We rent packaging machinery by the season to food and drink packers. They need a palletizing robot arm on its own pedestal, with a clamp for rows of cartons. It takes them off a conveyor and stacks them on pallets around the arm. Staff change with every hire, so an arm will be driven past its range or into a pallet, and the main structure must survive. Between hires a fork truck moves the unit, and we often swap the gripper. Leads must not hang where a pallet can catch them.

The controller cabinet exists and stands apart. It supplies 400 V drive outputs, 24 V and 6 bar air.

The maker is a foundry with a machine shop. Its mills cannot take a piece 1.5 m long, and it cannot grind gear teeth.

| Need | Target or limit |
|---|---|
| Units a year | 500 |
| Payload at the tool face, gripper included | 110 kg |
| Reach, waist axis to tool axis | 2.4 m |
| Carton rows | 165 to 200 mm wide, up to 50 kg |
| Tool face above floor | down to 450 mm, up to 2,300 mm |
| Swing about the base | at least 300° |
| Turn of the load | at least 180° each way |
| Pace at full payload (400 up, 2,000 across, 400 down, and back) | 1,000 cycles an hour |
| Mean power | 3.67 kW |
| Whole unit without cabinet | at most 1,500 kg |
| Floor plate | at most 1,000 × 850 mm |
| Tool face pattern | ISO 9409-1-125-6-M10 |
| Surroundings | 0 to 45 °C, IP67 |
| Overrun of waist or arms at full speed | main structure unbroken |

# The design

**1. What the load asks of the shoulder**

I allow 161 kg for everything that hangs on the elbow and 85 kg for the lower arm. With the lower arm leaning 85°, the shoulder holds (110 + 161) × 9.81 × 0.94 + 85 × 9.81 × 0.47 = 2,900 N m. The level upper arm needs about 1,500 N m, mostly from payload and wrist: 145 × 9.81 × 1.025 = 1,460. At full reach the unit tilts on its base with about 6 kN m, which I double for motion.

**2. Cartons stay level without a wrist motor**

A driven wrist would hold 110 × 9.81 × 0.22 = 237 N m all day, and put another motor, gearbox and pair of leads at the arm's end. Two levelling parallelograms do it passively, through a frame bracket, two link rods and an elbow plate. Four driven axes remain: waist, lower arm, upper arm and tool.

**3. Arm lengths and pedestal height**

The arms measure 945 and 1,025. The controller keeps 25 to 155° between them, so they span at most 1,923. With 260 at the shoulder and 220 at the wrist, reach is 2,403. The tool face sinks 452 below the mounting face, and the jaws reach 371 deeper. On an 850 pedestal they would clear the floor by 27, and strike it if the lower arm overran by 2°. The pedestal is 900, which leaves the tool face 448 above the floor and the jaws 77.

**4. The upper arm's motor stays at the shoulder**

A motor and gearbox at the elbow weigh 62 kg and would add 62 × 9.81 × 0.94 = 570 N m to the lower arm's drive. Instead a 400 crank and a parallel rod work the upper arm's tail. At 7,800 N m the rod carries 19.5 kN when it is square to the crank, and 46 kN at the 25° limit.

**5. Springs carry half the lean**

Unaided, the lower arm's drive would have 200 N m of its 3,100 left for motion. A counterweight at 0.4 m would need 1,480 / (9.81 × 0.4) = 377 kg. Two nested springs in a 190.5 tube pull 6.4 kN at full lean, on a lever of 0.232 m: 1,480 N m. The drive holds most near 63° of lean: 2,590 − 4,640 × 0.229 = 1,530 N m. The springs also return lifting energy, which helps the power limit.

**6. Drives**

Three motors are alike: 20 N m rated, 55 peak, 4,500 rpm. The tool's motor gives 5.5 and 16.

| Axis | Ratio | Speed, °/s (motor rpm) | Rated / peak, N m | Holding, N m |
|---|---|---|---|---|
| Waist | 35.6 × 108/24 = 160 | 145 (3,870) | 2,500 / 7,000 | none |
| Lower arm | 185 | 110 (3,390) | 3,100 / 7,800 | 1,530 at most, after springs |
| Upper arm | 185 | 120 (3,700) | 3,100 / 7,800 | 1,500 |
| Tool | 57 | 400 (3,800) | 270 / 730 | none |

Cycloidal reducers with angular-contact main bearings carry the tilting moments as well, so these axes need no separate main bearings. One ball bearing on the crank steadies the lower arm's right leg.

**7. Leads pass through the waist**

Outside leads would catch on pallets. The waist reducer is hollow, its motor stands beside it, and nine cables and an air hose rise through a sleeve of 82.55 bore. They twist over 467 between two clamps: 165 / 0.467 = 353°/m, against a cable rating of 360. The pedestal below and the crank above leave no more length.

The waist gears' teeth cannot be ground after hardening. They are finish-hobbed in quenched and tempered 42CrMo4 and nitrided, which hardens the flanks with little distortion.

**8. An elbow that passes waist torque**

Every waist start bends the arms sideways. Two journals sit in the upper arm's lugs and turn in opposed tapered roller bearings. A distance tube, pressed 24 deep into each journal, joins them to one shaft. Its collar is faced to the measured gap, for 0.05 of preload. The upper arm's opening has R30 corners. With a wall of 8 I estimate ±110 MPa at the worst window, against a fatigue limit of about 140. That leaves 1.27, too little where a crack drops the load. The wall is therefore 10, which makes the section 1.2 times as strong against sideways bending: 110 / 1.2 = 92 MPa, and a factor of 1.5, for some 6 kg. A strain-gauge test must confirm it.

**9. Overrun**

Horns on both shoulder hubs meet polyurethane dampers 1° past the range, and four more dampers limit the angle between the arms. I estimate 690 J from an arm at full speed and 750 J per damper. That leaves out the drive: at its peak it pushes with 7,800 / 0.186 = 42 kN, which adds up to 1,050 J over 25 mm. The dampers must grow, or the drive must be cut at the end of the range; which, has to be worked out.

At the waist a steel pin meets a lug on the base. Drive peak gives 7,000 / 0.29 = 24 kN and about 200 MPa in the pin. In a crash the pin bends and is replaced. But it bends only at about 150 kN, or 150 × 0.29 = 43.5 kN m, six times the drive's peak. If a start at that peak gives the upper arm its 92 MPa, the crash gives some 570, and common ductile irons break at 400 to 500. The pin must yield sooner and over a longer way, and the arms be recalculated for it.

**10. Clamp**

One jaw is fixed; the other runs 80 on two profile rails, so the gap is 146 to 226. Two cylinders of bore 50 pull with 2 × π/4 × (50² − 16²) × 0.6 = 2,110 N, taken as 1,900 after friction. For 50 kg at 2 g the pads need a friction coefficient of 981 / (2 × 1,900) = 0.26.

**Making 500 a year**

- **Base, frame, arms, crank, parallel rod:** sand-cast ductile iron. Hollow links need cores, and this volume suits patterns. All but the base part on the middle plane, mostly with at least 1.2° of draft and 3 mm of stock; the base is cast open side down. Windows and forks support the cores.
- **Upper arm:** too long for the mill. It gets six raised pads, which are ground flat. Its three bores are drilled from the solid and ground.
- **Balancer lug:** a separate casting screwed to the cheek, which keeps the frame 90 mm lower for the mill.
- **Wrist housing, link rods, elbow plate:** sand-cast A356, to save weight out on the arm.
- **Pivot pins, journals, wrist shaft:** turned from quenched and tempered 42CrMo4, with ground seats.
- **Pedestal:** laser- and plasma-cut plate, welded, then faced and bored on top. Two folded fork pockets are welded to the foot plate first, as the column stands only 10 from them; its ends are welded from inside, through the foot plate's window. The anchors stand between the pockets.
- **Lead guards:** laser-cut sheet, folded and welded at the corners.
- **Clamp:** sawn and milled 6061, with laser-cut jaw and end plates.
- **Bought:** motors, reducers, bearings, seals, dampers, rails, cylinders, valves, split glands, torsion-rated cables.

**Assembly and service**

1. Fit the waist reducer with its gear into the frame from below, then the stop pin, base and cable sleeve. Thread the harness, close its lower clamp and bolt the waist to the pedestal. Close the upper waist clamps with axis 1 at mid-range and the leads untwisted.
2. Join lower arm and crank, lower them between the cheeks, and fit the shoulder reducers and motors from outside.
3. Set the upper arm on, then fit the journals with the distance tube, and the parallel rod.
4. Fit the wrist, levelling links and balancer. Two jacking screws hold the piston against its springs; vent plugs then close their holes.
5. Connect, fill with oil, screw the lead guards to the cheeks, and bolt on the clamp.
6. For service, motors come off outward on four screws. At the shoulder, take off the lead guard and drain the reducer first, and prop the arm, because its brake leaves with the motor. Shoulder reducers fill at the upper plug and drain at the lower.

**Check against the brief**

| Target | Verdict |
|---|---|
| 500 a year | processes suit it; not costed |
| 110 kg | holding torque met on both arm axes; structure to be tested |
| 2.4 m | met, 2,403 mm |
| Cartons | width met, 146 to 226 mm gap; 60 kg left after a clamp estimated at 50 kg, less up to 10 kg for the break-away mount, so both must be weighed; grip to be tested |
| Tool height | met, 448 to 2,686 mm |
| Swing | met, 330° |
| Load turn | 300° each way at the drive; the conduit's loop to be tested |
| 1,000 cycles an hour | to be tested; estimate 1,150 within the waist's rated torque |
| 3.67 kW | to be tested |
| 1,500 kg | met, about 1,405 kg: robot 1,010, pedestal 345 and clamp 50, the last estimated; the parts still to be added must keep within the 95 left |
| Floor plate | met, 960 × 760 mm, with six floor anchors |
| Tool pattern | met: six M10 on a 125 circle, an 80 recess and a 10 pin hole |
| 0 to 45 °C | to be tested |
| IP67 | to be tested on motors, gearboxes, sockets and board box; open silencers would let water into the clamp's valves, so their terminal is bought to IP67, and a pipe leads its exhaust down between the beams |
| Overrun, or a run into a pallet | overrun missed by estimate: the waist's pin, and the dampers or the drive's cut-off, must change first, and then be tested; a run into a pallet missed: nothing is made to give way first when the clamp hits a pallet; a break-away mount that keeps hold of the clamp must do so, within 110 − 50 − 50 = 10 kg, and the load at which it lets go has to be worked out |
| Leads clear of pallets | missed: leads loop outside at the wrist, and the clamp's conduit hangs free; the loops need rigid covers and the conduit a sprung retractor, to be worked out and tested over the full range. Under the shoulder motors, where the leads would hang open too, steel trays guard them |
| Moving by fork truck | met by estimate: the forks enter two pockets, 380 mm to each side of the foot plate's middle. With the waist at mid-range, the lower arm 40° back and the upper arm 25° down, the weight lies some 115 mm off that middle and 1.35 m up, so the unit tips sideways only past arctan((380 − 115) / 1,350) = 11°; a first lift must confirm it |
| Gripper swap | six screws from below; the conduit, its hose and its cable must come off as well |

**Trade-offs, and what stays open**

- The waist cables have only 2% of twist in hand, and almost none at the stop.
- At the lowest pose the jaws clear the floor by 77 mm, and keep that only if the break-away mount is sunk between the clamp's main beams. A full-speed overrun with the drive cut squeezes the damper by about 25 at a radius of 186, which with the free 1° makes 9° and sinks the jaws by some 140; they still strike, so these beams must stand far enough apart for the clamp to rise past the tool flange, by 140 − 77 = 63 and a reserve, to be tested.
- The power cable at the elbow wants a 90 mm bend. I estimate 92 with the arms closed, and 89 when they run into their dampers, which is too tight. The clamps beside the elbow must move to widen the loop, and the bend be measured.
- The upper arm's overrun stops an estimated 0.4° before metal touches. That is too close for an estimate, and is lost if the drive still pushes, so the castings need more room there.
- The tool axis has no hard stop, so a control fault could tear its conduit. A torn air hose whips, so the axis needs a trailing stop just past 300°. Its dog must follow the flange for more than a turn and withstand the drive's 730 N m, which has to be worked out.
- Hobbed, nitrided waist gears carry less than case-hardened, ground ones.
- Large bearing and reducer seats are finish-milled to a gauge, and the two shoulder seats are cut in separate set-ups, so their alignment must be measured.
- The pedestal needs a taller mill than the shop has, so an outside shop must be found to face it, and the springs are peened and preset outside.

The model that follows has no break-away mount, no tool stop, and neither covers for the wrist's leads nor a retractor for the conduit. Its dampers or the drive's cut-off, its waist pin, its elbow loop and the castings' room for the upper arm's overrun have yet to change too. I can't release it until these are done.

design.py (build123d, millimetres) builds the pieces and their assembly, and ends with product, the parts list, where each made piece names the folder of its shop programs. Its other words: bodies: what moves as one, the first standing still; joins: how the copies of a body hold; joints: a tree, each at 0 in the pose drawn; stops: copies that meet at the end of a range; loops: pins that close a linkage; couples: gears, screws, belts and cables; springs: their two ends; cables: drawn only; order: each copy with the way it comes from, and how far; show: about six seconds of the product at work; stands: false if it is held, hung or bolted down; mounted: what a wall, door or bench holds; yearly: how many are made in a year; spec: the ratings, loads, sizes and flows of such a product; drives: what moves each axis; tools: tool points with their payload; unit: two parts of one bought reducer or screw; tolerances: datums, sizes and fits that matter, by piece. Part 1 of 4:

FILE: design.py
"""Four-axis palletizing robot, 110 kg and 2.4 m, on a pedestal, with a carton clamp.

Links are drawn from the side: X forward or along the link, Y up, Z to the robot's right.
Castings part at Z = 0; each is a skin less its cores, less a list of machined cuts.
"""
import math
from collections import namedtuple
from functools import cache
from itertools import groupby

from build123d import *


# ---------------------------------------------------------------- skeleton
MOUNT = 900  # the pedestal's height keeps the clamp off the floor at the lowest reach
SHOULDER_X, SHOULDER_Y = 260, 742.5
LOWER_ARM, UPPER_ARM, CRANK = 945, 1025, 400
TOOL_X, TOOL_DROP = 220, 251.5
REAR_PIVOT, FRONT_PIVOT = (-360, 135), (260, 220)  # of the two levelling parallelograms
BALANCER_FOOT = 235
AXIS_1, AXIS_2, AXIS_3, AXIS_4 = -71, 4, 9, -8
LOWER_LINK_Z, PLATE_Z, UPPER_LINK_Z, BALANCER_Z = 290, 200, 140, -220  # the lower link passes outside the motor flange while axis 2 runs into its damper

# ---------------------------------------------------------------- shop sizes
DRAFT, STOCK, LEAD_IN = 1.2, 3, 0.8
SLIP, TIGHT = 0.04, 0.03  # off a shaft that slides in, onto one that is pressed in
RING_FIT, FIRM = 0.012, 0.02  # interference on a bearing's ring, or play where it slides on; interference under heavy load
PILOT_FIT = 0.02
WARM_FIT, CAP_FIT = 0.025, 0.085  # interference on a bearing's ring in aluminium, and on caps that nothing else holds
PITCH = {4: 0.7, 5: 0.8, 6: 1, 8: 1.25, 10: 1.5, 12: 1.75, 16: 2, 20: 2.5, 24: 3}
CLEARANCE = {4: 4.5, 5: 5.5, 6: 6.6, 8: 9, 10: 11, 12: 13.5, 16: 17.5, 20: 22, 24: 26}
HEAD = {4: 7, 5: 8.5, 6: 10, 8: 13, 10: 16, 12: 18, 16: 24}
KEY = {4: 3, 5: 4, 6: 5, 8: 6, 10: 8, 12: 10, 16: 14}
CLAMP_HOLE = 6.6  # holds a large casting on the mill's table
DOWEL, DOWEL_LENGTH, DOWEL_HOLE = 10, 20, 10.3  # beside a pilot a dowel only clocks, in a hole with room; the screws' friction carries the torque
# Each axis is mastered by a pin through two reamed holes: axes 1 and 3 at zero, axis 2 at MASTER_2, axis 4 at zero by a gauge with two pins
MASTER_PIN, WRIST_MASTER_PIN, WAIST_MASTER, ARM_MASTER, MASTER_2 = 10, 6, -280, (200, 217), -20

# ---------------------------------------------------------------- drives
Motor = namedtuple("Motor", "side waist foot length cover pilot circle bolt shaft reach key end bore rotor stack brake bearing seal resolver lid")
MAIN_MOTOR = Motor(side=150, waist=144, foot=16, length=190, cover=52, pilot=110, circle=170, bolt=10, shaft=28, reach=30, key=8, end=8,
                   bore=126, rotor=80, stack=(32, 126), brake=(142, 172), bearing=(35, 62, 14), seal=(35, 52, 7), resolver=52, lid=124)
WRIST_MOTOR = Motor(side=108, waist=104, foot=12, length=156, cover=47, pilot=80, circle=122, bolt=8, shaft=19, reach=22, key=6, end=6,
                    bore=88, rotor=52, stack=(30, 102), brake=(116, 138), bearing=(25, 47, 12), seal=(25, 40, 7), resolver=37, lid=86)
GASKET_SHEET, GASKET = 1.5, 1.2  # as cut, and as squeezed
COVER_WALL, GLAND, GLAND_HEIGHT = 6, 32, 23
POWER_CABLE, SIGNAL_CABLE, AIR_HOSE, CONDUIT = 12, 7, 10, 24
POWER_LANE, SIGNAL_LANE, SIGNAL_PLUG_BACK = -5, 7, 12  # the two bores of a gland; the signal plug stands behind the power plug

# z runs from a reducer's output face toward its motor
Reducer = namedtuple("Reducer", "output hub race body flange bore length case rim ring circle bolt out_circle out_bolt crank sun gears")
WAIST_REDUCER = Reducer(output=320, hub=310, race=350, body=370, flange=440, bore=140, length=100, case=(10, 100), rim=(58, 90), ring=14,
                        circle=410, bolt=12, out_circle=250, out_bolt=16, crank=118, sun=150, gears=(102, 116))
ARM_REDUCER = Reducer(output=245, hub=235, race=268, body=284, flange=325, bore=0, length=108, case=(8, 120), rim=(90, 115), ring=16,
                      circle=304, bolt=12, out_circle=190, out_bolt=16, crank=66, sun=30, gears=(110, 122))
WRIST_REDUCER = Reducer(output=125, hub=118, race=146, body=160, flange=190, bore=0, length=62, case=(7, 70), rim=(41, 63), ring=8,
                        circle=175, bolt=8, out_circle=58, out_bolt=10, crank=38, sun=22, gears=(64, 72))
WAIST_RATIO, ARM_RATIO, WRIST_RATIO = 35.6, 185, 57
CASE_BOLTS, SPIGOT = 16, 5
FACE_GROOVE, PILOT_GROOVE = (4, 2.3), (2.6, 1.5)  # width and depth, for O-rings of 3 and 2
FACE_RINGS = {WAIST_REDUCER: (150,), ARM_REDUCER: (100, 222), WRIST_REDUCER: ()}  # bores of the O-rings in a carrier's face
MODULE, PINION_TEETH, GEAR_TEETH, BACKLASH = 3, 24, 108, 0.06
WAIST_MOTOR_ANGLE = 120

# bearings and lip seals: bore, outside, width
CENTRE_BEARING, GEAR_BEARING, SLEEVE_SEAL = (110, 140, 16), (120, 150, 16), (95, 120, 12)
CRANK_BEARING, FLOAT, SHIM = (80, 125, 22), 1.5, 0.5  # FLOAT is the room beside a ring that finds its own place
ELBOW_BEARING, ELBOW_SEAL, ELBOW_INNER_SEAL, PLATE_BEARING = (40, 80, 32), (48, 80, 8), (40, 68, 7), (50, 80, 16)
ROD_BEARING, LINK_BEARING = (40, 80, 28), (30, 62, 23.8)
WRIST_BEARING, WRIST_SEAL = (40, 80, 18), (50, 68, 8)

# ---------------------------------------------------------------- base and waist; heights from the mounting face
BASE_FRONT, BASE_REAR, BASE_HALF, BASE_DRAFT = 385, -622, 320, 2
BAY_TOP, BASE_TOP, BASE_CEILING, FOOT, BASE_WALL = 185, 215, 180, 36, 14
FOOT_X, FOOT_Y, GUIDE_SLEEVE = (-230, 110), 250, 35
BAY_X, BAY, BAY_LEDGE, BAY_RIM = -467, (250, 550), 170, 20
PANEL, PANEL_Z, PANEL_RIM = (440, 124), 88, 18
THIN_SHEET, SHEET, THICK_SHEET, PLATE, THICK_PLATE = 3.04, 4.76, 7.94, 12.7, 19.05
FRAME_BOTTOM, TABLE_TOP, WAIST_MOTOR_Y, FLOOR_TOP = 300, 426, 430, 434
GEAR_Y, GEAR_WIDTH, GEAR_BEARING_Y, GEAR_PILOT = 345, 24, 380, 140
STOP_RADIUS, STOP_Y, STOP_LENGTH, STOP_LUG_TOP = 290, 340, 122, 255
STOP_D, STOP_NOSE, BUFFER_BORE, STOP_SEAT = 50, 41, 40, 80

# ---------------------------------------------------------------- shoulder; widths from the middle plane
HUB_Z, HUB_RADIUS, LEG_Z = 110, 134, 68
CHEEK_IN, CHEEK_OUT, CHEEK_FACE, CHEEK_RADIUS, CHEEK_TOP = 128, 184, 195, 186, 928
FLANGE_D, FLANGE_RIM, FLANGE_HEIGHT = 340, 11, 45
CABLE_SLOT, LIFTING_EYE = (245, 486, 32), (438, 852)
AXIS_2_RANGE, AXIS_3_RANGE, OVERRUN = (-40, 85), (-20, 120), 1
# A damper takes some 750 J at half its height, with 70 kN; an arm at full speed brings 690 J, and its drive 42 kN.
DAMPER, DAMPER_SOLE = (70, 40, 50), 6  # length, width, height
DAMPER_RADIUS, DAMPER_Z, DAMPER_SPREAD = 186, 92, 26  # on each cheek's lug, two faces lie so many degrees off the plumb line of axis 2

# ---------------------------------------------------------------- harness
Lane = namedtuple("Lane", "d x y")  # a lead's place in the clamps: toward their stud, and to the robot's left
WRIST_ROW, POWER_ROW, SIGNAL_ROW = -10, 2.5, 12.5
MOTOR_LANES = [Lane(d, x, y) for y in (12.5, 0, -12.5) for d, x in ((POWER_CABLE, POWER_ROW), (SIGNAL_CABLE, SIGNAL_ROW))]  # motors 1 to 3
WRIST_LANES = [Lane(d, WRIST_ROW, y) for d, y in ((POWER_CABLE, 12.5), (SIGNAL_CABLE, 2.5), (AIR_HOSE, -14), (SIGNAL_CABLE, -5))]  # motor 4, air, user signals
Clamp = namedtuple("Clamp", "bore height width lanes")
WAIST_CLAMP, CONDUIT_CLAMP = Clamp(44, 45, 15, (*MOTOR_LANES, *WRIST_LANES)), Clamp(24.4, 23, 20, ())
ARM_CLAMP = Clamp(40, 29, 20, tuple(lane._replace(x=0) for lane in WRIST_LANES))
TWIST_FROM, TWIST_LENGTH, TWIST_BOW = 83, 467, 17  # on axis 1, between the base's clamp and the frame's; the bow is the leads' free length
TWIST_TO = TWIST_FROM + TWIST_LENGTH
LAID_BEND = 40  # of a power cable that doesn't move

# ---------------------------------------------------------------- pivots
EAR_Z, LUG_IN, LUG_Z, JOURNAL = 75, 79, 113, 48
PLATE_HALF, CAP_SEAT = 38, 6
EYE_RADIUS, EYE_HALF, WASHER = 46, 18, 4
ROD_EYE_HALF, FORK_IN, FORK_OUT = 29, 34, 72
PIN_SEAT, COVER_D, COVER_THICK = 22, 76, 6
NOSE_Z, WRIST_IN, WRIST_OUT, WRIST_FACE, WRIST_BEARING_Z = 52, 60, 92, 96, 72
DRUM_RADIUS, DRUM_BOTTOM, DRUM_TOP, WRIST_MOTOR_Y, WRIST_DISC = 103, -163, -108, -126, 14

# ---------------------------------------------------------------- balancer; lengths from the elbow line
TUBE_D, TUBE_WALL, TUBE_FROM, TUBE_TO, TUBE_SPIGOT = 190.5, 6.35, 76, 588, 24
PISTON_AT, PISTON_THICK, PISTON_ROD, EYE_NECK = 108, 16, 31.75, 76
Coil = namedtuple("Coil", "outer wire turns free")
OUTER_SPRING, INNER_SPRING = Coil(170, 14, 8.5, 520), Coil(132, 11, 11, 510)  # together 1.6 to 6.4 kN, at 160 to 650 MPa

# ---------------------------------------------------------------- gripper; z from the tool flange
TOOL_D, TOOL_RECESS, TOOL_CIRCLE = 160, 80, 125  # ISO 9409-1-125-6-M10
GRIPPER_WIDTH, BEAM_LENGTH, BEAM, END_HEIGHT = 468, 610, 44.45, 100
MAIN_BEAM_X, SIDE_BEAM_X, ADAPTER, ADAPTER_THICK = 90, 210, (224, 150), 19
BEAM_HEIGHT, RAIL_BEAM = 44, (464, BEAM, 36)  # as milled
GUIDE_Y, RAIL, RAIL_PITCH, BLOCK, GUIDE_HEIGHT = 200, (220, 23, 22), 60, (104.6, 48, 34.5), 40  # profile rail 25 with a long block
JAW_GAP, JAW_STROKE, JAW, JAW_PAD = 226, 80, (540, 250), (520, 170, 3)  # one jaw presses cartons 150 to 215 wide against the other, which is fixed
CARRIER, JAW_BAR = (69.85, 480, 38.1), (31.75, 445, 95.25)  # behind the moving and the fixed jaw
CYLINDER_Y, CYLINDER, CYLINDER_BORE, CYLINDER_BOLTS = 115, (66, 125), 50, 46.5  # ISO 21287

# ---------------------------------------------------------------- pedestal
COLUMN_X, COLUMN, SOLE = -60, (560, 400), (960, 760)
FORK_POCKET, FORK_X = (180, 72, 720), 380  # width, height, length; on the foot plate, at both ends of the column
TOP_STOCK, TOP_PLATE = 25.4, 22  # as welded, and as faced afterwards


# ================================================================ patterns and places
def polar(radius, angle):
    return radius * math.cos(math.radians(angle)), radius * math.sin(math.radians(angle))


def ring(d, count, start=0.0):
    return [polar(d / 2, start + 360 * k / count) for k in range(count)]


def grid(xs, ys):
    return [(x, y) for x in xs for y in ys]


def pair(v):
    return -v, v


def spots(place, points, z=0.0):
    return [place * Pos(x, y, z) for x, y in points]


CENTRE = [(0, 0)]
FLIP, UP, DOWN, ALONG = Rot(180, 0, 0), Rot(-90, 0, 0), Rot(90, 0, 0), Rot(0, 90, 0)
SIDES = (Rot(0, 180, 0), Rot(0, 0, 0))  # looking out to the left and to the right


def over(z, x=0.0, y=0.0):
    return Pos(x, y, z)


def under(z, x=0.0, y=0.0):
    return Pos(x, y, z) * FLIP


def case_bolts(unit):
    return ring(unit.circle, CASE_BOLTS, 180 / CASE_BOLTS)


def output_bolts(unit):
    spread = {WAIST_REDUCER: (-24, -8, 8, 24), ARM_REDUCER: (-16, 0, 16), WRIST_REDUCER: (-30, 30)}[unit]
    return [p for turn in spread for p in ring(unit.out_circle, 3, turn)]


def output_dowel(unit):
    return [(50 if unit is WRIST_REDUCER else unit.out_circle / 2 - 30, 0)]


def motor_bolts(motor):
    return ring(motor.circle, 4, 45)


def lid_bolts(motor):
    return ring(motor.lid, 4, 45)


# ================================================================ features
def outline(*nodes):
    """A face, anticlockwise round circles (x, y, r) and corners (x, y, 0, fillet)."""
    runs = []
    for a, b in zip(nodes, nodes[1:] + nodes[:1]):
        way = Vector(b[:2]) - Vector(a[:2])
        out = way.normalized().rotate(Axis.Z, -math.degrees(math.acos((a[2] - b[2]) / way.length)))
        runs.append([Vector(a[:2]) + out * a[2], Vector(b[:2]) + out * b[2], out.rotate(Axis.Z, 90)])
    for k, node in enumerate(nodes):
        if len(node) == 4:
            back = node[3] * math.tan(math.radians(runs[k - 1][2].get_angle(runs[k][2])) / 2)
            runs[k - 1][1] -= runs[k - 1][2] * back
            runs[k][0] += runs[k][2] * back
    edges = []
    for k, (start, end, _) in enumerate(runs):
        if (start - runs[k - 1][1]).length > 1e-6:
            edges.append(Edge.make_tangent_arc(runs[k - 1][1], runs[k - 1][2], start))
        edges.append(Edge.make_line(start, end))
    return Face(Wire(edges))


def rounded(*corners):
    """A face through corners (x, y, fillet)."""
    return outline(*[(x, y, 0, r) for x, y, r in corners])


def panel(x0, y0, x1, y1, r):
    return rounded((x0, y0, r), (x1, y0, r), (x1, y1, r), (x0, y1, r))


def disc(x, y, r):
    return Face(Wire.make_circle(r, Plane((x, y, 0))))


def octagon(side, diagonal, r):
    a, b = side / 2, diagonal / math.sqrt(2) - side / 2
    return rounded(*[(x, y, r) for x, y in ((a, -b), (a, b), (b, a), (-b, a), (-a, b), (-a, -b), (-b, -a), (b, -a))])


def slab(face, z0, z1, r=0.0, draft=DRAFT):
    """The face drawn both ways from the parting, with draft and rounded edges."""
    with BuildPart() as body:
        for z in filter(None, (z0, z1)):
            extrude(face if z > 0 else -face, abs(z), taper=draft)
        if r:
            fillet([e for z in filter(None, (z0, z1)) for e in body.edges().filter_by_position(Axis.Z, z - 0.01, z + 0.01)], r)
    return body.part


def spun(face, place=Pos()):
    """A section (radius, height) turned about Z, and placed."""
    with BuildPart() as body:
        revolve(Plane.XZ * face, Axis.Z)
    return place * body.part


def limb(rows, wall=0.0, step=45):
    """A box beam lofted through rows (x, y0, y1, z0, z1, corner radius); with a wall, the room inside it."""
    rates = [[(v - u) / (b[0] - a[0]) for u, v in zip(a, b)] for a, b in zip(rows, rows[1:])]
    slopes = [rates[0], *([2 * p * q / (p + q) if p * q > 0 else 0 for p, q in zip(a, b)] for a, b in zip(rates, rates[1:])), rates[-1]]
    count, sections = round((rows[-1][0] - rows[0][0]) / step), []
    for i in range(count + 1):
        x = rows[0][0] + (rows[-1][0] - rows[0][0]) * i / count
        k = max(j for j in range(len(rows) - 1) if rows[j][0] <= x)
        h = rows[k + 1][0] - rows[k][0]
        t = (x - rows[k][0]) / h
        _, y0, y1, z0, z1, r = [(1 + 2 * t) * (1 - t) ** 2 * a + t * (1 - t) ** 2 * h * p + t * t * (3 - 2 * t) * b + t * t * (t - 1) * h * q
                                for a, b, p, q in zip(rows[k], rows[k + 1], slopes[k], slopes[k + 1])]
        y0, y1, z0, z1, r, lean = y0 + wall, y1 - wall, z0 + wall, z1 - wall, r - wall / 2, math.tan(math.radians(2 * DRAFT))
        section = rounded((y1, 0, 0), (y1 - lean * z1, z1, r), (y0 + lean * z1, z1, r), (y0, 0, 0), (y0 - lean * z0, z0, r), (y1 + lean * z0, z0, r))
        sections.append(Plane.YZ.offset(x) * section)
    with BuildPart() as body:
        loft(sections)
    return body.part


# A machined cut: its place lies on the finished face and looks out of the metal.
Cut = namedtuple("Cut", "kind place points d depth rough pitch through", defaults=(0, 0, False))


def faced(place, size, points=CENTRE, stock=STOCK, hollow=0):
    return Cut("face", place, points, size, stock, hollow)


def spigot(place, d, height, around):
    return Cut("spigot", place, CENTRE, d, height, around)


def recess(place, size, depth, rim):
    return Cut("recess", place, CENTRE, size, depth, rim)


def seat(place, d, depth, points=CENTRE, cored=0):
    return Cut("seat", place, points, d, depth, cored)


def bearing_seat(place, size, depth=0, points=CENTRE, cored=0, fit=RING_FIT):
    return seat(place, size[1] - fit, depth or size[2], points, cored)


def drilled(place, d, depth, points=CENTRE, through=True):
    return Cut("drill", place, points, d, depth, through=through)


def reamed(place, d, depth, points=CENTRE, through=False):
    """An H7 hole; over 25 across it is ground."""
    return Cut("ream", place, points, d, depth, through=through)


def tapped(place, d, depth, points=CENTRE, through=False, pitch=0):
    return Cut("tap", place, points, d, depth, pitch=pitch or PITCH[d], through=through)


def spotfaced(place, d, height, points=CENTRE):
    return Cut("spot", place, points, d, height)


def pilot_hole(cut):
    """Diameter and full depth of the drill for a hole, or of the one that goes before a tap or reamer."""
    if cut.kind == "drill":
        return cut.d, cut.depth + 0.5
    if cut.kind == "tap":
        return round(cut.d - cut.pitch + 0.01, 1), cut.depth + 3 * cut.pitch
    return round(cut.d) - (0.2 if cut.d <= 13 else 0.5), cut.depth + 0.6


def swept(cut):
    """The room that one cut clears."""
    if isinstance(cut.d, tuple):
        w, h = cut.d
        face = panel(-w / 2, -h / 2, w / 2, h / 2, 12 if cut.kind == "recess" else 0)
        return Solid.extrude(face, (0, 0, cut.depth + 1))
    r, deep = cut.d / 2, -cut.depth
    if cut.kind in ("face", "spot"):
        points = [(0, 0), (r, 0), (r, cut.depth + 1), (0, cut.depth + 1)]
    elif cut.kind == "spigot":
        points = [(r, deep), (cut.rough / 2, deep), (cut.rough / 2, 0), (r - LEAD_IN, 0), (r, -LEAD_IN)]
    elif cut.kind == "seat":
        points = [(0, deep), (r, deep), (r, -LEAD_IN), (r + LEAD_IN, 0), (0, 0)]
    else:
        mouth = [(r, -0.5), (r + 0.5, 0), (0, 0)] if cut.kind == "ream" else [(r, 0.5), (0, 0.5)]
        points = [(0, deep), (r, deep), *mouth]
        if not cut.through:
            core, full = pilot_hole(cut)
            points[:1] = [(0, -full - 0.3 * core), (core / 2, -full), *[(core / 2, deep)] * (core < cut.d)]
    return spun(rounded(*[(x, z, 0) for x, z in points]))


def machine(cuts):
    for cut in cuts:
        with Locations(*spots(cut.place, cut.points)):
            add(swept(cut), mode=Mode.SUBTRACT)


def core_out(cores):
    for core in cores:
        add(core, mode=Mode.SUBTRACT)


Turned = namedtuple("Turned", "start outside inside chamfer", defaults=((), 0.5))


def contour(piece, inside=False):
    """Points (radius, z) along steps (d, to z) and cones (d, d, to z); each edge that stands out is chamfered."""
    z, points, sign = piece.start, [], -1 if inside else 1
    for step in (piece.inside if inside else piece.outside) or [(0, piece.outside[-1][-1])]:
        points += [p for p in ((step[0] / 2, z), (step[-2] / 2, step[-1])) if p not in points[-1:]]
        z = step[-1]
    ends = [(points[0][0] - 9 * sign, points[0][1]), *points, (points[-1][0] - 9 * sign, points[-1][1])]
    out = []
    for a, (r, z), b in zip(ends, points, ends[2:]):
        if r and a[1] == z and b[0] == r and (c := min(piece.chamfer, sign * (r - a[0]) / 2)) > 0.1:
            out += [(r - sign * c, z), (r, z + c)]
        elif r and b[1] == z and a[0] == r and (c := min(piece.chamfer, sign * (r - b[0]) / 2)) > 0.1:
            out += [(r, z - c), (r - sign * c, z)]
        else:
            out.append((r, z))
    return out


def half_section(piece):
    with BuildSketch(Plane.XZ) as sketch:
        Polygon(*contour(piece), *contour(piece, True)[::-1], align=None)
    return sketch.sketch


def turned(piece, cuts=()):
    with BuildPart() as body:
        revolve(half_section(piece), Axis.Z)
        machine(cuts)
    return body.part


def sleeve(bore, d, z0, z1):
    return turned(Turned(z0, [(d, z1)], [(bore, z1)], 0))


def grooved(piece, groove, cuts=()):
    """A turned piece with a groove (d, from z, to z) round it."""
    with BuildPart() as body:
        revolve(half_section(piece), Axis.Z)
        add(sleeve(groove[0], groove[0] + 10, *groove[1:]), mode=Mode.SUBTRACT)
        machine(cuts)
    return body.part


def flat(face, thick, cuts=(), window=None):
    with BuildPart() as body:
        extrude(face, thick)
        if window:
            extrude(window, thick, mode=Mode.SUBTRACT)
        machine(cuts)
    return body.part


def centred(w, h, r, less=0.0):
    return panel(less - w / 2, less - h / 2, w / 2 - less, h / 2 - less, r)


def gear_face(teeth):
    """Involute teeth, 20 degrees, one of them on X."""
    pitch = MODULE * teeth / 2
    base, root, tip = pitch * math.cos(math.radians(20)), pitch - 1.25 * MODULE, pitch + MODULE

    def half(r):
        roll = math.acos(min(base / r, 1))
        return math.degrees((math.pi * MODULE / 2 - BACKLASH) / 2 / pitch + math.tan(math.radians(20)) - math.radians(20) - math.tan(roll) + roll)

    low, edges = max(base, root), []
    for turn in (360 * k / teeth for k in range(teeth)):
        for side in (-1, 1):
            edges.append(Edge.make_three_point_arc(*[polar(r, turn + side * half(r)) for r in (low, 0.6 * low + 0.4 * tip, tip)]))
            if low > root:
                edges.append(Edge.make_line(polar(root, turn + side * half(low)), polar(low, turn + side * half(low))))
        edges.append(Edge.make_line(polar(tip, turn - half(tip)), polar(tip, turn + half(tip))))
        edges.append(Edge.make_line(polar(root, turn + half(low)), polar(root, turn + 360 / teeth - half(low))))
    return Face(Wire(edges))


def pin_boss(place, depth, through=True):
    """The face, seat and thread for an overhung link pin."""
    return [faced(place, 2 * EYE_RADIUS + 8), seat(place, LINK_BEARING[0], PIN_SEAT),
            tapped(place * over(-PIN_SEAT), 12, depth - PIN_SEAT, through=through)]


def link_eye(place):
    """Both faces and the bearing seat of a rod's eye; the place lies in its middle and looks at the cover."""
    back = WASHER + 2
    return [faced(place * over(EYE_HALF), 2 * EYE_RADIUS + 6), bearing_seat(place * over(EYE_HALF), LINK_BEARING, 2 * EYE_HALF - back, fit=WARM_FIT),
            faced(place * under(-EYE_HALF), 2 * EYE_RADIUS + 6), seat(place * under(-EYE_HALF), 54, back + 1)]


def clamp_boss(place):
    """The cast boss under a cable clamp, a plug or a screw's head."""
    return place * over(-12) * slab(disc(0, 0, 18), 0, 12, draft=20)


DAMPER_BOLTS = grid(pair(20), [0])
LUG_FACES = [Rot(0, 0, way * DAMPER_SPREAD - 90) * Pos(DAMPER_RADIUS, 0) * turn * over(-DAMPER[2]) for way, turn in ((-1, DOWN), (1, UP))]  # rear and front, from axis 2


def damper_threads(places):
    return [tapped(at, 8, 16, DAMPER_BOLTS) for at in places]


def horns(zero, travel):
    """The two horns of a hub, which meet the cheek's dampers just past the ends of its axis; zero is the link's direction there."""
    tip = DAMPER_RADIUS + DAMPER[0] / 2 + 3
    return [Rot(0, 0, way * (DAMPER_SPREAD + OVERRUN) + end - zero - 90) * rounded(*[(60, 0, 8), (tip, 0, 8), (tip, 38 * way, 14), (60, 112 * way, 8)][::way])
            for way, end in zip(pair(1), travel)]


def hub_cuts(side, thick):
    """The pilot, threads and dowel hole for a shoulder reducer's carrier."""
    floor = side * over(HUB_Z - SPIGOT)
    return [faced(side * over(HUB_Z), ARM_REDUCER.body + 10, hollow=40), seat(side * over(HUB_Z), ARM_REDUCER.output + PILOT_FIT, SPIGOT, cored=40),
            tapped(floor, ARM_REDUCER.out_bolt, thick, output_bolts(ARM_REDUCER), through=True), drilled(floor, DOWEL_HOLE, 11, output_dowel(ARM_REDUCER), through=False)]


# ================================================================ base (X forward, Z up)
FOOT_BOLTS = grid(FOOT_X, pair(FOOT_Y))
GUIDED_BOLTS = FOOT_BOLTS[:2]
SLEEVE_BOLTS = ring(116, 4, 45)
BAY_BOLTS = grid(pair(BAY[0] / 2 - 10), (-250, -85, 85, 250)) + grid([0], pair(BAY[1] / 2 - 10))
PANEL_BOLTS = grid((-208, -70, 70, 208), pair(PANEL[1] / 2 - 9))
REAR_FACE = Pos(BASE_REAR, 0, -STOCK) * Rot(0, BASE_DRAFT, 0) * Plane((0, 0, PANEL_Z), (0, -1, 0), (-1, 0, 0)).location
BASE_CLAMPS = [drilled(over(FOOT + STOCK), CLAMP_HOLE, FOOT + 2 * STOCK, grid((-172, -60, 52), pair(FOOT_Y)))]
DRAIN, DRAIN_RADIUS, DRAIN_WELL = Rot(0, 0, -60), 204, 64  # the waist's oil leaves through the carrier's bore
DRAIN_PLUG = DRAIN * over(BASE_CEILING, DRAIN_RADIUS) * Rot(0, -DRAFT, 0) * over(20) * ALONG
EARTH_STUD = REAR_FACE * Pos(-255, 0)
NOSE_HOLE = over(131, 345)
BASE_CUTS = [
    faced(under(0, (BASE_FRONT + BASE_REAR) / 2), (BASE_FRONT - BASE_REAR + 4, 2 * BASE_HALF + 4)),
    faced(under(BASE_CEILING), 290, hollow=85),
    seat(under(BASE_CEILING), SLEEVE_SEAL[0] + 1, 5, cored=85),
    seat(under(0), GUIDE_SLEEVE, 10, GUIDED_BOLTS),
    tapped(under(BASE_CEILING), 6, 14, SLEEVE_BOLTS),
    faced(over(BASE_TOP), 384, hollow=85),
    seat(over(BASE_TOP), WAIST_REDUCER.output + PILOT_FIT, SPIGOT, cored=85),
    seat(over(BASE_TOP - SPIGOT), SLEEVE_SEAL[0] + 1, BASE_TOP - BASE_CEILING, cored=85),
    drilled(over(BASE_TOP - SPIGOT), CLEARANCE[16], BASE_TOP - BASE_CEILING, output_bolts(WAIST_REDUCER)),
    drilled(over(BASE_TOP - SPIGOT), DOWEL_HOLE, 11, output_dowel(WAIST_REDUCER), through=False),
    reamed(over(STOP_LUG_TOP, WAIST_MASTER), MASTER_PIN, 15),
    recess(over(BAY_LEDGE, BAY_X), BAY, BAY_TOP - BAY_LEDGE, BAY_RIM),
    tapped(over(BAY_LEDGE, BAY_X), 6, 12, BAY_BOLTS),
    spotfaced(over(FOOT), 50, STOCK, FOOT_BOLTS),
]
BASE_HOLES = [drilled(over(FOOT), CLEARANCE[24], FOOT, FOOT_BOLTS), tapped(REAR_FACE, 6, BASE_WALL + 1, PANEL_BOLTS, through=True),
              tapped(EARTH_STUD, 8, BASE_WALL + 1, through=True), drilled(DRAIN_PLUG, 14.5, DRAIN_RADIUS - DRAIN_WELL + 2, through=False), tapped(DRAIN_PLUG, 16, 16, pitch=1.5),
              drilled(DRAIN * over(BASE_TOP - SPIGOT, DRAIN_WELL), 10, 10, through=False), tapped(NOSE_HOLE, 16, BASE_WALL + 4, through=True)]


def base_plan(less=0.0):
    rear, half = BASE_REAR + less, BASE_HALF - less
    return outline((rear, -half, 0, 28), (BASE_FRONT - BASE_HALF, 0, half), (rear, half, 0, 28))


def foot_plan(y, r):
    return outline((FOOT_X[0], y, r), (FOOT_X[1], y, r))


def base_slope(drop=0.0):
    """All that lies over the deck, which falls from the bay to the nose."""
    side = rounded((-700, BAY_TOP - drop, 0), (-260, BAY_TOP - drop, 400), (420, 122 - drop, 0), (420, 300, 0), (-700, 300, 0))
    return Solid.extrude(Plane.XZ.offset(-400) * side, (0, -800, 0))


@cache
def base_skin():
    with BuildPart() as skin:
        add(over(-STOCK) * slab(base_plan(), 0, 200, draft=BASE_DRAFT))
        add(base_slope(), mode=Mode.SUBTRACT)
        fillet([e for e in skin.edges() if e.bounding_box().min.Z > 100 and not (e.geom_type == GeomType.LINE and -400 < e.center().X and abs(e.center().Y) < 1)], 12)
        add(spun(rounded((0, 100, 0), (296, 100, 0), (290, 140, 20), (192, 196, 16), (188, BASE_TOP + STOCK, 0), (0, BASE_TOP + STOCK, 0))))
        add(over(150, -STOP_RADIUS) * slab(centred(54, 82, 12), 0, STOP_LUG_TOP - 150, 6))  # the waist's stop lug
        add(DRAIN * over(BASE_CEILING, DRAIN_RADIUS - 16) * slab(centred(32, 40, 6), 0, 34, 2))
        for y in pair(FOOT_Y):
            add(over(220) * slab(foot_plan(y, 44), FOOT + STOCK - 220, 0, 8, BASE_DRAFT), mode=Mode.SUBTRACT)
    return skin.part


@cache
def base_cores():
    with BuildPart() as room:
        add(over(-STOCK) * slab(base_plan(BASE_WALL), 0, 200, draft=BASE_DRAFT))
        add(base_slope(BASE_WALL), mode=Mode.SUBTRACT)
        add(spun(rounded((0, 90, 0), (280, 90, 0), (276, 130, 12), (190, BASE_CEILING - STOCK, 12), (0, BASE_CEILING - STOCK, 0))))
        for y in pair(FOOT_Y):
            extrude(over(-10) * foot_plan(y * 1.1, 80), 240, mode=Mode.SUBTRACT)
        extrude(over(BAY_LEDGE - 20, BAY_X - 20) * centred(BAY[0] + 64, 2 * BASE_HALF, 10), 40, mode=Mode.SUBTRACT)
        extrude(over(125, -STOP_RADIUS) * centred(22, 2 * BASE_HALF, 0), 70, mode=Mode.SUBTRACT)  # the rib under the stop lug
    hatch = over(140, BAY_X) * slab(centred(*BAY, 14, BAY_RIM), 0, 80)
    arches = [over(-10, sum(FOOT_X) / 2, y) * slab(centred(264, 86, 20), 0, 33, 8) for y in pair(FOOT_Y)]
    return [room.part, over(150) * slab(disc(0, 0, 44), 0, 100), hatch, REAR_FACE * over(-30) * flat(centred(*PANEL, 10, PANEL_RIM), 50), *arches]


def make_base():
    with BuildPart() as base:
        add(base_skin())
        core_out(base_cores())
        machine(BASE_CLAMPS + BASE_CUTS + BASE_HOLES)
    return base.part


# ================================================================ frame
AXIS_2_AT = Pos(SHOULDER_X, SHOULDER_Y)
BRACKET = (SHOULDER_X + REAR_PIVOT[0], SHOULDER_Y + REAR_PIVOT[1])
BRACKET_FACE = LOWER_LINK_Z - EYE_HALF - WASHER
REST_AT, REST = Pos(0, 411), (140, 28)  # a pad on the table's rim, to rest on in the last set-up
PINION_AT = UP * Pos(*polar(MODULE * (PINION_TEETH + GEAR_TEETH) / 2, WAIST_MOTOR_ANGLE))
LUG_PAD, LUG_BOLTS = UP * over(CHEEK_TOP, SHOULDER_X, 160), grid(pair(62), [0])
WAIST_FILLER = UP * over(WAIST_MOTOR_Y, -135)  # the oil is dipped to 42 under this face, which covers both gears and half their bearing
FRAME_EYE, STOP_SCREW_AT, MASTER_EAR = UP * over(FLOOR_TOP + 3, 145), UP * over(FLOOR_TOP + 3, STOP_RADIUS), UP * under(FRAME_BOTTOM + 6, WAIST_MASTER)
HARNESS_PAD, HARNESS_BOLT, HARNESS_DOWEL = UP * over(FLOOR_TOP + 3) * Rot(0, 0, 180), (-75, 0), (-108, 0)  # under the harness bracket
GUARD_HALF, GUARD_FLOOR, GUARD_BOLTS = 60, -300, grid(pair(35), [-325])  # the trays under the shoulder motors' leads, from axis 2
FRAME_DAMPERS = [AXIS_2_AT * over(z) * face for z in pair(DAMPER_Z) for face in LUG_FACES]
FRAME_CLAMPS = [
    *[drilled(Pos(x, y) * side * over(CHEEK_OUT), CLAMP_HOLE, CHEEK_OUT - CHEEK_IN + 1) for side in SIDES for x, y in ((105, 480), (362, 490), (105, 570), (392, 890))],
    drilled(UP * over(FLOOR_TOP + 4), CLAMP_HOLE, 50, grid((326, 368), pair(88))),
    drilled(UP * over(TABLE_TOP), CLAMP_HOLE, 40, [polar(243, a) for a in (170, 200, 230)]),
]
MOTOR_PAD = PINION_AT * over(WAIST_MOTOR_Y)
PAD_CUTS = [faced(MOTOR_PAD, 212, hollow=100), seat(MOTOR_PAD, MAIN_MOTOR.pilot + PILOT_FIT, 8, cored=100), tapped(MOTOR_PAD, MAIN_MOTOR.bolt, 22, motor_bolts(MAIN_MOTOR)),
            faced(MOTOR_PAD, 34, [tuple((MOTOR_PAD.inverse() * WAIST_FILLER).position)[:2]])]
SLEEVE_SEAL_Y = GEAR_BEARING_Y + GEAR_BEARING[2] + FLOAT
FRAME_CUTS = [
    faced(UP * under(FRAME_BOTTOM), 476, stock=8, hollow=345),
    seat(UP * under(FRAME_BOTTOM), WAIST_REDUCER.body + PILOT_FIT, 12, cored=345),
    faced(UP * under(GEAR_BEARING_Y), 190, hollow=85),
    bearing_seat(UP * under(GEAR_BEARING_Y), GEAR_BEARING, GEAR_BEARING[2] + FLOAT, cored=85, fit=-RING_FIT),
    seat(UP * under(SLEEVE_SEAL_Y), *SLEEVE_SEAL[1:], cored=85),
    seat(UP * under(SLEEVE_SEAL_Y + SLEEVE_SEAL[2]), 100, 18, cored=85),
    tapped(UP * under(FRAME_BOTTOM), WAIST_REDUCER.bolt, 21, case_bolts(WAIST_REDUCER)),
    faced(UP * under(STOP_Y, STOP_RADIUS), 68, stock=STOCK + 2),
    seat(UP * under(STOP_Y, STOP_RADIUS), STOP_D, STOP_SEAT),
    faced(MASTER_EAR, 46),
    reamed(MASTER_EAR, MASTER_PIN, 23, through=True),
    faced(LUG_PAD, (250, 70), stock=2),
    tapped(LUG_PAD, 16, 28, LUG_BOLTS),
    *[cut for side in SIDES for cut in (
        faced(AXIS_2_AT * side * over(CHEEK_FACE), 2 * CHEEK_RADIUS + 2, hollow=266),
        seat(AXIS_2_AT * side * over(CHEEK_FACE), ARM_REDUCER.body + PILOT_FIT, CHEEK_FACE - CHEEK_IN + 1, cored=266),
        tapped(AXIS_2_AT * side * over(CHEEK_FACE), ARM_REDUCER.bolt, 28, case_bolts(ARM_REDUCER)),
        reamed(AXIS_2_AT * Pos(*polar(*ARM_MASTER)) * side * over(CHEEK_OUT), MASTER_PIN, CHEEK_OUT - CHEEK_IN + 1, through=True))],
    *pin_boss(over(BRACKET_FACE, *BRACKET), 54),
    faced(REST_AT * over(BRACKET_FACE), (REST[0] + 4, REST[1] + 4)),
]
FRAME_HOLES = [drilled(WAIST_FILLER, 14.5, 36), tapped(WAIST_FILLER, 16, 16, pitch=1.5), tapped(FRAME_EYE, 8, 15), drilled(STOP_SCREW_AT, CLEARANCE[12], 18),
               tapped(HARNESS_PAD, 8, 17, [HARNESS_BOLT]), reamed(HARNESS_PAD, DOWEL, DOWEL_LENGTH / 2, [HARNESS_DOWEL]), *damper_threads(FRAME_DAMPERS),
               *[tapped(AXIS_2_AT * side * over(CHEEK_OUT), 8, 19, GUARD_BOLTS) for side in SIDES]]


@cache
def frame_skin():
    front = [(44, 398, 0, 14), (388, 398, 0, 22), (*LIFTING_EYE, 42)]
    left = outline(*front, (350, 934, 0, 40), (165, 934, 0, 40), (66, 810, 0, 120), (66, 560, 0, 300))
    right = outline(*front, (320, 934, 0, 80), (120, 934, 0, 300), (*BRACKET, 54), (52, 590, 0, 260))
    table = rounded((0, 291, 0), (235, 297, 0), (235, 352, 6), (222, 357, 4), (222, 388, 6), (256, 396, 6), (256, TABLE_TOP, 8), (0, TABLE_TOP, 0))
    with BuildPart() as skin:
        add(slab(left, -CHEEK_OUT, 0, 8))
        add(slab(right, 0, CHEEK_OUT, 8))
        add(slab(disc(SHOULDER_X, SHOULDER_Y, CHEEK_RADIUS + 2), -CHEEK_FACE - STOCK, CHEEK_FACE + STOCK, 3))
        add(slab(disc(*BRACKET, EYE_RADIUS + 2), 0, BRACKET_FACE + STOCK, 3))
        add(spun(table, UP))
        add(REST_AT * slab(centred(*REST, 8), 0, BRACKET_FACE + STOCK))
        add(slab(panel(190, STOP_Y - STOCK, 374, 415, 16), -62, 62, 10))  # the nose
        add(slab(panel(WAIST_MASTER - 16, MASTER_EAR.position.Y - STOCK, -220, MASTER_EAR.position.Y + 22, 5), -16, 16, 3))
        add(spun(rounded((0, 326, 0), (62, 326, 10), (72, 372, 10), (104, 386, 10), (104, WAIST_MOTOR_Y + STOCK, 0), (0, WAIST_MOTOR_Y + STOCK, 0)), PINION_AT))
        add(clamp_boss(WAIST_FILLER * over(STOCK)))
        split(bisect_by=Plane.XZ.offset(-CHEEK_TOP - 2))
    return skin.part


@cache
def frame_cores():
    """The gap between the cheeks, bores, slots and eyes; then the gear room and the cheeks' pockets."""
    gap = rounded((25, FLOOR_TOP, 20), (520, FLOOR_TOP, 20), (520, 970, 20), (-190, 970, 20), (-190, 600, 20), (25, 500, 20))
    with BuildPart() as gear_room:
        add(spun(rounded((0, 250, 0), (174, 256, 0), (174, 396, 12), (96, 396, 6), (90, GEAR_BEARING_Y - STOCK, 0), (44, GEAR_BEARING_Y - STOCK, 0), (44, 460, 0), (0, 462, 0)), UP))
        add(spun(rounded((0, 337, 0), (46, 337, 4), (52, 400, 0), (52, 460, 0), (0, 462, 0)), PINION_AT))
    low = rounded((84, 452, 16), (378, 452, 16), (389, 516, 14), (176, 516, 30), (90, 600, 16))
    rear, front = ([tuple((AXIS_2_AT * face * Pos(x, 0)).position)[:2] for x in pair(DAMPER[0] / 2 + 4)] for face in LUG_FACES)
    lug = rounded(*[(x, y, 3) for x, y in rear + front[::-1]])
    high = rounded((-52, 836, 16), (48, 660, 12), (58, 810, 200), (140, 912, 12), (-36, 908, 16))
    reach = CHEEK_FACE + 30
    with BuildPart() as between:
        add(slab(gap, -CHEEK_IN, CHEEK_IN, 14))
        add([clamp_boss(at) for at in (FRAME_EYE, STOP_SCREW_AT, *spots(HARNESS_PAD, [HARNESS_BOLT, HARNESS_DOWEL]))], mode=Mode.SUBTRACT)
        for way in pair(1):
            extrude(over(way * (DAMPER_Z - DAMPER[1] / 2)) * lug, way * CHEEK_IN, mode=Mode.SUBTRACT)
    return [between.part, slab(disc(SHOULDER_X, SHOULDER_Y, 138), -reach, reach),
            slab(outline(*[(CABLE_SLOT[0] + x, *CABLE_SLOT[1:]) for x in pair(52)]), -reach, reach),
            slab(disc(*LIFTING_EYE, 21), -reach, reach), slab(outline((262, 385, 10), (342, 385, 10)), -85, 85), gear_room.part,
            slab(low, -162, 162, 6), slab(high, 0, 162, 6), slab(disc(*BRACKET, 28), 0, BRACKET_FACE - 53, 6)]


def make_frame():
    with BuildPart() as frame:
        add(frame_skin())
        core_out(frame_cores())
        machine(FRAME_CLAMPS + PAD_CUTS + FRAME_CUTS + FRAME_HOLES)
    return frame.part


# ================================================================ lower arm (its front is -Y)
LOWER_ROWS = [(0, -122, 100, -104, 60, 18), (150, -140, 54, -102, 63, 22), (300, -142, 35, -98, 73, 26), (450, -138, 31, -93, 90, 28),
              (600, -125, 35, -89, 89, 28), (760, -100, 50, -78, 78, 24), (850, -76, 58, -72, 72, 18), (LOWER_ARM, -62, 62, -70, 70, 14)]
LOWER_WALL, EAR_GAP, LEG_GAP = 13, 28, (-66, 30)
LOWER_EYE, LOWER_LOOP_EYE = Pos(420, -121) * UP, Pos(720, 31) * Rot(0, 0, 180 + 6) * UP  # the second clamp, on the rear wall, aims the elbow's loop
# The crank meets the first pad's dampers a degree under 25 degrees between the arms, the upper arm's tail the second's a degree past 155.
DAMPER_PADS, PAD_HALF = [Pos(345, 49) * Rot(0, 0, 15), Pos(580, 46)], 72
LOWER_DAMPERS = [at * Rot(way * DRAFT, 0, 0) * over(way * (PAD_HALF - DAMPER[1] / 2)) * UP for at in DAMPER_PADS for way in pair(1)]
LOWER_HOLES = [*[tapped(at * under(-19), 8, 19, through=True) for at in (LOWER_EYE, LOWER_LOOP_EYE)], *damper_threads(LOWER_DAMPERS)]
LOWER_CLAMPS = [drilled(side * over(100), CLAMP_HOLE, 45, [(way * x, y) for x, y in ((300, -95), (300, -10), (730, -60), (730, 5))]) for side, way in zip(SIDES, (-1, 1))]
LOWER_CUTS = [
    *hub_cuts(SIDES[0], 41),
    reamed(Rot(0, 0, MASTER_2 - 90) * under(-HUB_Z - STOCK, *polar(*ARM_MASTER)), MASTER_PIN, 15),
    faced(over(LEG_Z), 2 * HUB_RADIUS + 6, hollow=96),
    bearing_seat(over(LEG_Z), CRANK_BEARING, cored=96),
    seat(over(LEG_Z - CRANK_BEARING[2]), 112, 22, cored=96),
    *[cut for side in SIDES for cut in (
        faced(Pos(LOWER_ARM, 0) * side * over(EAR_Z), 142, hollow=58),
        bearing_seat(Pos(LOWER_ARM, 0) * side * over(EAR_Z), ELBOW_BEARING, ELBOW_BEARING[2] + ELBOW_SEAL[2], cored=58),
        seat(Pos(LOWER_ARM, 0) * side * over(EAR_Z - ELBOW_BEARING[2] - ELBOW_SEAL[2]), ELBOW_INNER_SEAL[1], ELBOW_INNER_SEAL[2] + 1, cored=58))],
]


@cache
def lower_arm_skin():
    with BuildPart() as skin:
        add(limb(LOWER_ROWS))
        add(slab(disc(0, 0, HUB_RADIUS + 2), -HUB_Z - STOCK, LEG_Z + STOCK, 5))
        add(slab(disc(LOWER_ARM, 0, 68), -EAR_Z - STOCK, EAR_Z + STOCK, 5))
        for horn in horns(90, AXIS_2_RANGE):
            add(slab(horn, -HUB_Z - STOCK, 0, 3))
        for at in DAMPER_PADS:
            add(at * slab(rounded((-58, -48, 8), (58, -48, 8), (41, 0, 8), (-41, 0, 8)), -PAD_HALF, PAD_HALF, 2))
    return skin.part


@cache
def lower_arm_cores():
    """Both forks, the side and rear windows, the bores; last the room inside."""
    # the elbow's slot is deep only at the rear, for the harness; at the front a bridge ties both ears together
    elbow = rounded(*[(x, y, 36) for x, y in ((790, -20), (865, -20), (990, -150), (1050, -150), (1050, 120), (790, 120))])
    return [slab(panel(-170, -250, 150, 250, 36), *LEG_GAP, 24), slab(elbow, -EAR_GAP, EAR_GAP, 26),
            slab(outline((475, -52, 40), (630, -44, 38)), -125, 125), slab(panel(355, -20, 485, 90, 34), -32, 32, 28),
            slab(disc(0, 0, 50), 0, 100), slab(disc(0, 0, 24), -140, 0), slab(disc(LOWER_ARM, 0, 31), -105, 105),
            limb([(110, -136, 64, -92, 52, 22), *LOWER_ROWS[2:-1]], LOWER_WALL) - clamp_boss(LOWER_EYE) - clamp_boss(LOWER_LOOP_EYE)]


def make_lower_arm():
    with BuildPart() as arm:
        add(lower_arm_skin())
        core_out(lower_arm_cores())
        machine(LOWER_CLAMPS + LOWER_HOLES + LOWER_CUTS)
    return arm.part


# ================================================================ crank
CRANK_ROWS = [(-CRANK, -50, 50, -68, 68, 12), (-300, -72, 38, -66, 78, 14), (-200, -92, 14, -61, 104, 14), (-140, -100, -10, -60, 108, 14), (-60, -100, -20, -60, 108, 14)]
CRANK_WEB = LEG_Z + 4
CRANK_CLAMPS = [drilled(side * over(z), CLAMP_HOLE, z - FORK_IN + 1, [(way * x, y) for x, y in ((-330, -10), (-275, -52), (-275, 6))]) for side, way, z in zip(SIDES, (-1, 1), (70, 86))]

CRANK_CUTS = [
    *hub_cuts(SIDES[1], 34),
    reamed(over(HUB_Z + STOCK, *polar(*ARM_MASTER)), MASTER_PIN, 15),
    faced(over(FORK_OUT, -CRANK), 116),
    seat(over(FORK_OUT, -CRANK), ROD_BEARING[0] - FIRM, FORK_OUT - FORK_IN + 1),
    faced(under(-FORK_OUT, -CRANK), 116),
    seat(under(-FORK_OUT, -CRANK), ROD_BEARING[0] - FIRM, FORK_OUT - FORK_IN + 1),
    faced(under(LEG_Z - 21), 104, hollow=40),
    spigot(under(LEG_Z - 21), CRANK_BEARING[0] - RING_FIT, 21 + FLOAT, 104),  # the ring slides on it: each reducer locates its own link
]


@cache
def crank_skin():
    with BuildPart() as skin:
        add(limb(CRANK_ROWS))
        add(slab(disc(0, 0, HUB_RADIUS - 2), -20, CRANK_WEB + 5))
        add(slab(disc(-CRANK, 0, 56), -FORK_OUT - STOCK, FORK_OUT + STOCK, 5))
        with BuildSketch(mode=Mode.PRIVATE) as web:  # from the hub to the lever, with the horns
            add([disc(0, 0, HUB_RADIUS), rounded((0, 0, 0), (0, 138, 0), (-258, 22, 24), (-258, -72, 24), (-176, -132, 0)), *horns(0, AXIS_3_RANGE)])
            offset(amount=12)
            offset(amount=-12)
        add(over(CRANK_WEB + 1) * slab(web.face(), 0, HUB_Z + STOCK - CRANK_WEB - 1, 3))
    return skin.part


@cache
def crank_cores():
    with BuildPart() as scoop:  # room for the lower arm's hub
        add(slab(disc(0, 0, HUB_RADIUS + 12), -100, CRANK_WEB, 8))
        add(over(CRANK_WEB + 1) * slab(disc(0, 0, 47), LEG_Z - 22 - STOCK - CRANK_WEB, 0), mode=Mode.SUBTRACT)
    fork = rounded((-490, -130, 14), (-190, -130, 14), (-190, 90, 14), (-490, 90, 14))
    return [scoop.part, slab(fork, -FORK_IN, FORK_IN, 10), slab(disc(0, 0, 23), 0, 140)]


def make_crank():
    with BuildPart() as crank:
        add(crank_skin())
        core_out(crank_cores())
        machine(CRANK_CLAMPS + CRANK_CUTS)
    return crank.part


# ================================================================ upper arm
def symmetric(rows):
    return [(x, y0, y1, -half, half, r) for x, y0, y1, half, r in rows]


BEAM_ROWS = symmetric([(-245, 44, 92, 48, 16), (-170, 48, 164, 56, 20), (-90, 50, 212, 60, 22), (0, 50, 223, 62, 22), (130, 49, 215, 62, 22), (300, 46, 192, 62, 22),
                       (550, 29, 155, 58, 22), (760, 1, 118, 54, 20), (940, -31, 76, 50, 18), (UPPER_ARM, -46, 48, 48, 16)])
SHELF_ROWS = symmetric([(-CRANK, -36, 62, 58, 14), (-300, 8, 90, 80, 14), (-190, 20, 116, 102, 14), (-80, 24, 116, 110, 14), (30, 30, 108, 110, 14),
                        (130, 41, 99, 99, 14), (220, 51, 92, 73, 13), (300, 58, 88, 44, 11)])
UPPER_WALL, NOSE_IN, OPENING_CORNER = 10, 22, 30  # the corners of the elbow's opening carry the waist's torque into the lugs
MOTOR_WINDOW = 34  # half the width of the front window, into which the wrist motor's cover dips while axis 3 runs into its damper
UPPER_PADS = ((-CRANK, FORK_OUT, 92), (0, LUG_Z, 100), (UPPER_ARM, NOSE_Z, 72))  # x, height, diameter; raised for the wheel
UPPER_FACES = [faced(Pos(x, 0) * side * over(z), d) for side in SIDES for x, z, d in UPPER_PADS]
UPPER_CUTS = [
    reamed(under(-FORK_OUT, -CRANK), ROD_BEARING[0] - FIRM, 2 * FORK_OUT, through=True),
    reamed(over(LUG_Z), JOURNAL, 2 * LUG_Z, through=True),
    reamed(under(-NOSE_Z, UPPER_ARM), WRIST_BEARING[0], 2 * NOSE_Z, through=True),
]
UPPER_LOOP_EYE = Pos(300, 60) * Rot(0, 0, -8) * UP  # this clamp ends the elbow's loop
HARNESS_PORT, UPPER_EYE = (570, 28), Pos(690, 6) * Rot(0, 0, 180 - 9) * UP * Rot(0, 0, 35)  # the leads leave by the floor; a clamp under it aims them past the wrist's right hub
UPPER_HOLES = [reamed(under(-LUG_Z), JOURNAL, 2, through=True),  # the second journal's lead-in, the cable clamps' threads
               *[tapped(at * under(-18), 8, 18, through=True) for at in (UPPER_EYE, UPPER_LOOP_EYE)]]
EQUIPMENT_HOLES = [tapped(Pos(x, y) * side * over(z), 10, 14, grid([0], pair(20)), through=True) for side in SIDES for x, y, z in ((256, 135, 63), (735, 64, 56))]


@cache
def upper_arm_skin():
    with BuildPart() as skin:
        add(limb(BEAM_ROWS))
        add(limb(SHELF_ROWS))
        add(slab(outline((0, 0, 62), (62, 66, 22), (-70, 62, 24)), *pair(LUG_Z - 1.5), 6))
        roots = outline((0, 0, 61), (75, 38, 0, OPENING_CORNER), (100, 41, 0), (100, 60, 0), (-105, 60, 0), (-105, 26, 0), (-79, 27, 0, OPENING_CORNER))
        add(slab(roots, *pair(LUG_IN + 18)))  # blends the lugs into the shelf's underside
        add(slab(disc(-CRANK, 0, 68), *pair(FORK_OUT - 1.5), 10))
        add(slab(disc(UPPER_ARM, 0, 54), *pair(NOSE_Z - 1.5), 5))
        add(clamp_boss(UPPER_EYE))
        for x, z, d in UPPER_PADS:
            add(slab(disc(x, 0, d / 2), *pair(z + STOCK)))
    return skin.part


@cache
def upper_arm_cores():
    """Both forks, the side slots, the top windows, the harness's port; last the rooms inside."""
    elbow = rounded(*[(x, y, OPENING_CORNER + 6) for x, y in ((-170, -100), (170, -100), (120, 88), (-126, 88))])
    tail = outline((-500, -110, 0, 14), (-220, -110, 0, 14), (-262, 38, 0, 8), (-CRANK, 58, 0, 57), (-426, 52, 0, 4), (-440, 96, 0, 8), (-500, 96, 0, 14))
    return [slab(elbow, -LUG_IN, LUG_IN, OPENING_CORNER), slab(tail, -FORK_IN, FORK_IN, 3),
            slab(outline((10, 164, 25), (125, 156, 25)), -90, 90), slab(outline((325, 126, 24), (445, 111, 24)), -90, 90),
            Pos(-150, 176) * Rot(0, 0, 36) * slab(centred(104, 84, 30), -30, 30, 26), Pos(-318, 92) * Rot(0, 0, 15) * slab(centred(56, 64, 20), -18, 18, 16),
            Pos(690, 134) * Rot(0, 0, -10) * slab(centred(120, 76, 28), -27, 27, 24), Pos(880, 94) * Rot(0, 0, -13) * slab(centred(150, 76, 28), -MOTOR_WINDOW, MOTOR_WINDOW, 24),
            Pos(*HARNESS_PORT) * Rot(0, 0, -6) * slab(centred(70, 76, 24), -24, 24, 22),
            limb(symmetric([(-215, 46, 114, 51, 18), (-170, 48, 157, 56, 20)]) + BEAM_ROWS[2:-1] + symmetric([(985, -39, 62, 49, 17)]), UPPER_WALL) - clamp_boss(UPPER_LOOP_EYE)
            + slab(outline((955, 14, 30), (UPPER_ARM, 0, 34)), -NOSE_IN, NOSE_IN, 6),
            limb(symmetric([(-360, -14, 74, 66, 14)]) + SHELF_ROWS[1:-2], UPPER_WALL + 1)]


def make_upper_arm():
    with BuildPart() as arm:
        add(upper_arm_skin())
        core_out(upper_arm_cores())
        machine(EQUIPMENT_HOLES + UPPER_FACES + UPPER_CUTS + UPPER_HOLES)
    return arm.part


# ================================================================ rods and elbow plate
def rod_plan(length, eye, half, neck):
    return outline((0, 0, eye), (neck, -half, 0, 200), (length - neck, -half, 0, 200), (length, 0, eye), (length - neck, half, 0, 200), (neck, half, 0, 200))


def flutes(a, b, r, half, depth):
    """The sunk panels on both sides of a bar, which leave an I section."""
    face = outline((*a, r), (*b, r))
    return [over(half + 1) * slab(face, -depth - 1, 0, 3, 8), over(-half - 1) * slab(face, 0, depth + 1, 3, 8)]


def rod_clamps(length):
    return [drilled(over(16), CLAMP_HOLE, 32, grid((110, 135, length - 135, length - 110), [0]))]


ROD_ENDS = [(0, 0), (LOWER_ARM, 0)]
ROD_SHOULDER = -ROD_BEARING[2] / 2
PARALLEL_ROD_CUTS = [faced(over(ROD_EYE_HALF), 110, ROD_ENDS), bearing_seat(over(ROD_EYE_HALF), ROD_BEARING, ROD_EYE_HALF - ROD_SHOULDER, ROD_ENDS, cored=56, fit=FIRM),
                     faced(under(-ROD_EYE_HALF), 110, ROD_ENDS), seat(under(-ROD_EYE_HALF), 70, 15, ROD_ENDS, cored=56)]


@cache
def parallel_rod_skin():
    with BuildPart() as skin:
        add(slab(rod_plan(LOWER_ARM, 48, 29, 110), -26, 26, 6))
        for x, y in ROD_ENDS:
            add(slab(disc(x, y, 52), -ROD_EYE_HALF - STOCK, ROD_EYE_HALF + STOCK, 3))
        core_out(flutes((100, 0), (LOWER_ARM - 100, 0), 16, 26, 12))
    return skin.part


def parallel_rod_cores():
    return [slab(disc(x, y, 29), -55, 55) for x, y in ROD_ENDS]


def make_parallel_rod():
    with BuildPart() as rod:
        add(parallel_rod_skin())
        core_out(parallel_rod_cores())
        machine(rod_clamps(LOWER_ARM) + PARALLEL_ROD_CUTS)
    return rod.part


LOWER_LINK_CUTS = link_eye(Pos()) + link_eye(Pos(LOWER_ARM, 0))
UPPER_LINK_CUTS = link_eye(FLIP) + link_eye(Pos(UPPER_ARM, 0))


@cache
def link_rod_skin(length):
    with BuildPart() as skin:
        add(slab(rod_plan(length, EYE_RADIUS - 4, 20, 95), -15, 15, 5))
        for x in (0, length):
            add(slab(disc(x, 0, EYE_RADIUS), -EYE_HALF - STOCK, EYE_HALF + STOCK, 3))
        core_out(flutes((90, 0), (length - 90, 0), 9, 15, 4))
    return skin.part


def make_lower_link_rod():
    with BuildPart() as rod:
        add(link_rod_skin(LOWER_ARM))
        machine(rod_clamps(LOWER_ARM) + LOWER_LINK_CUTS)
    return rod.part
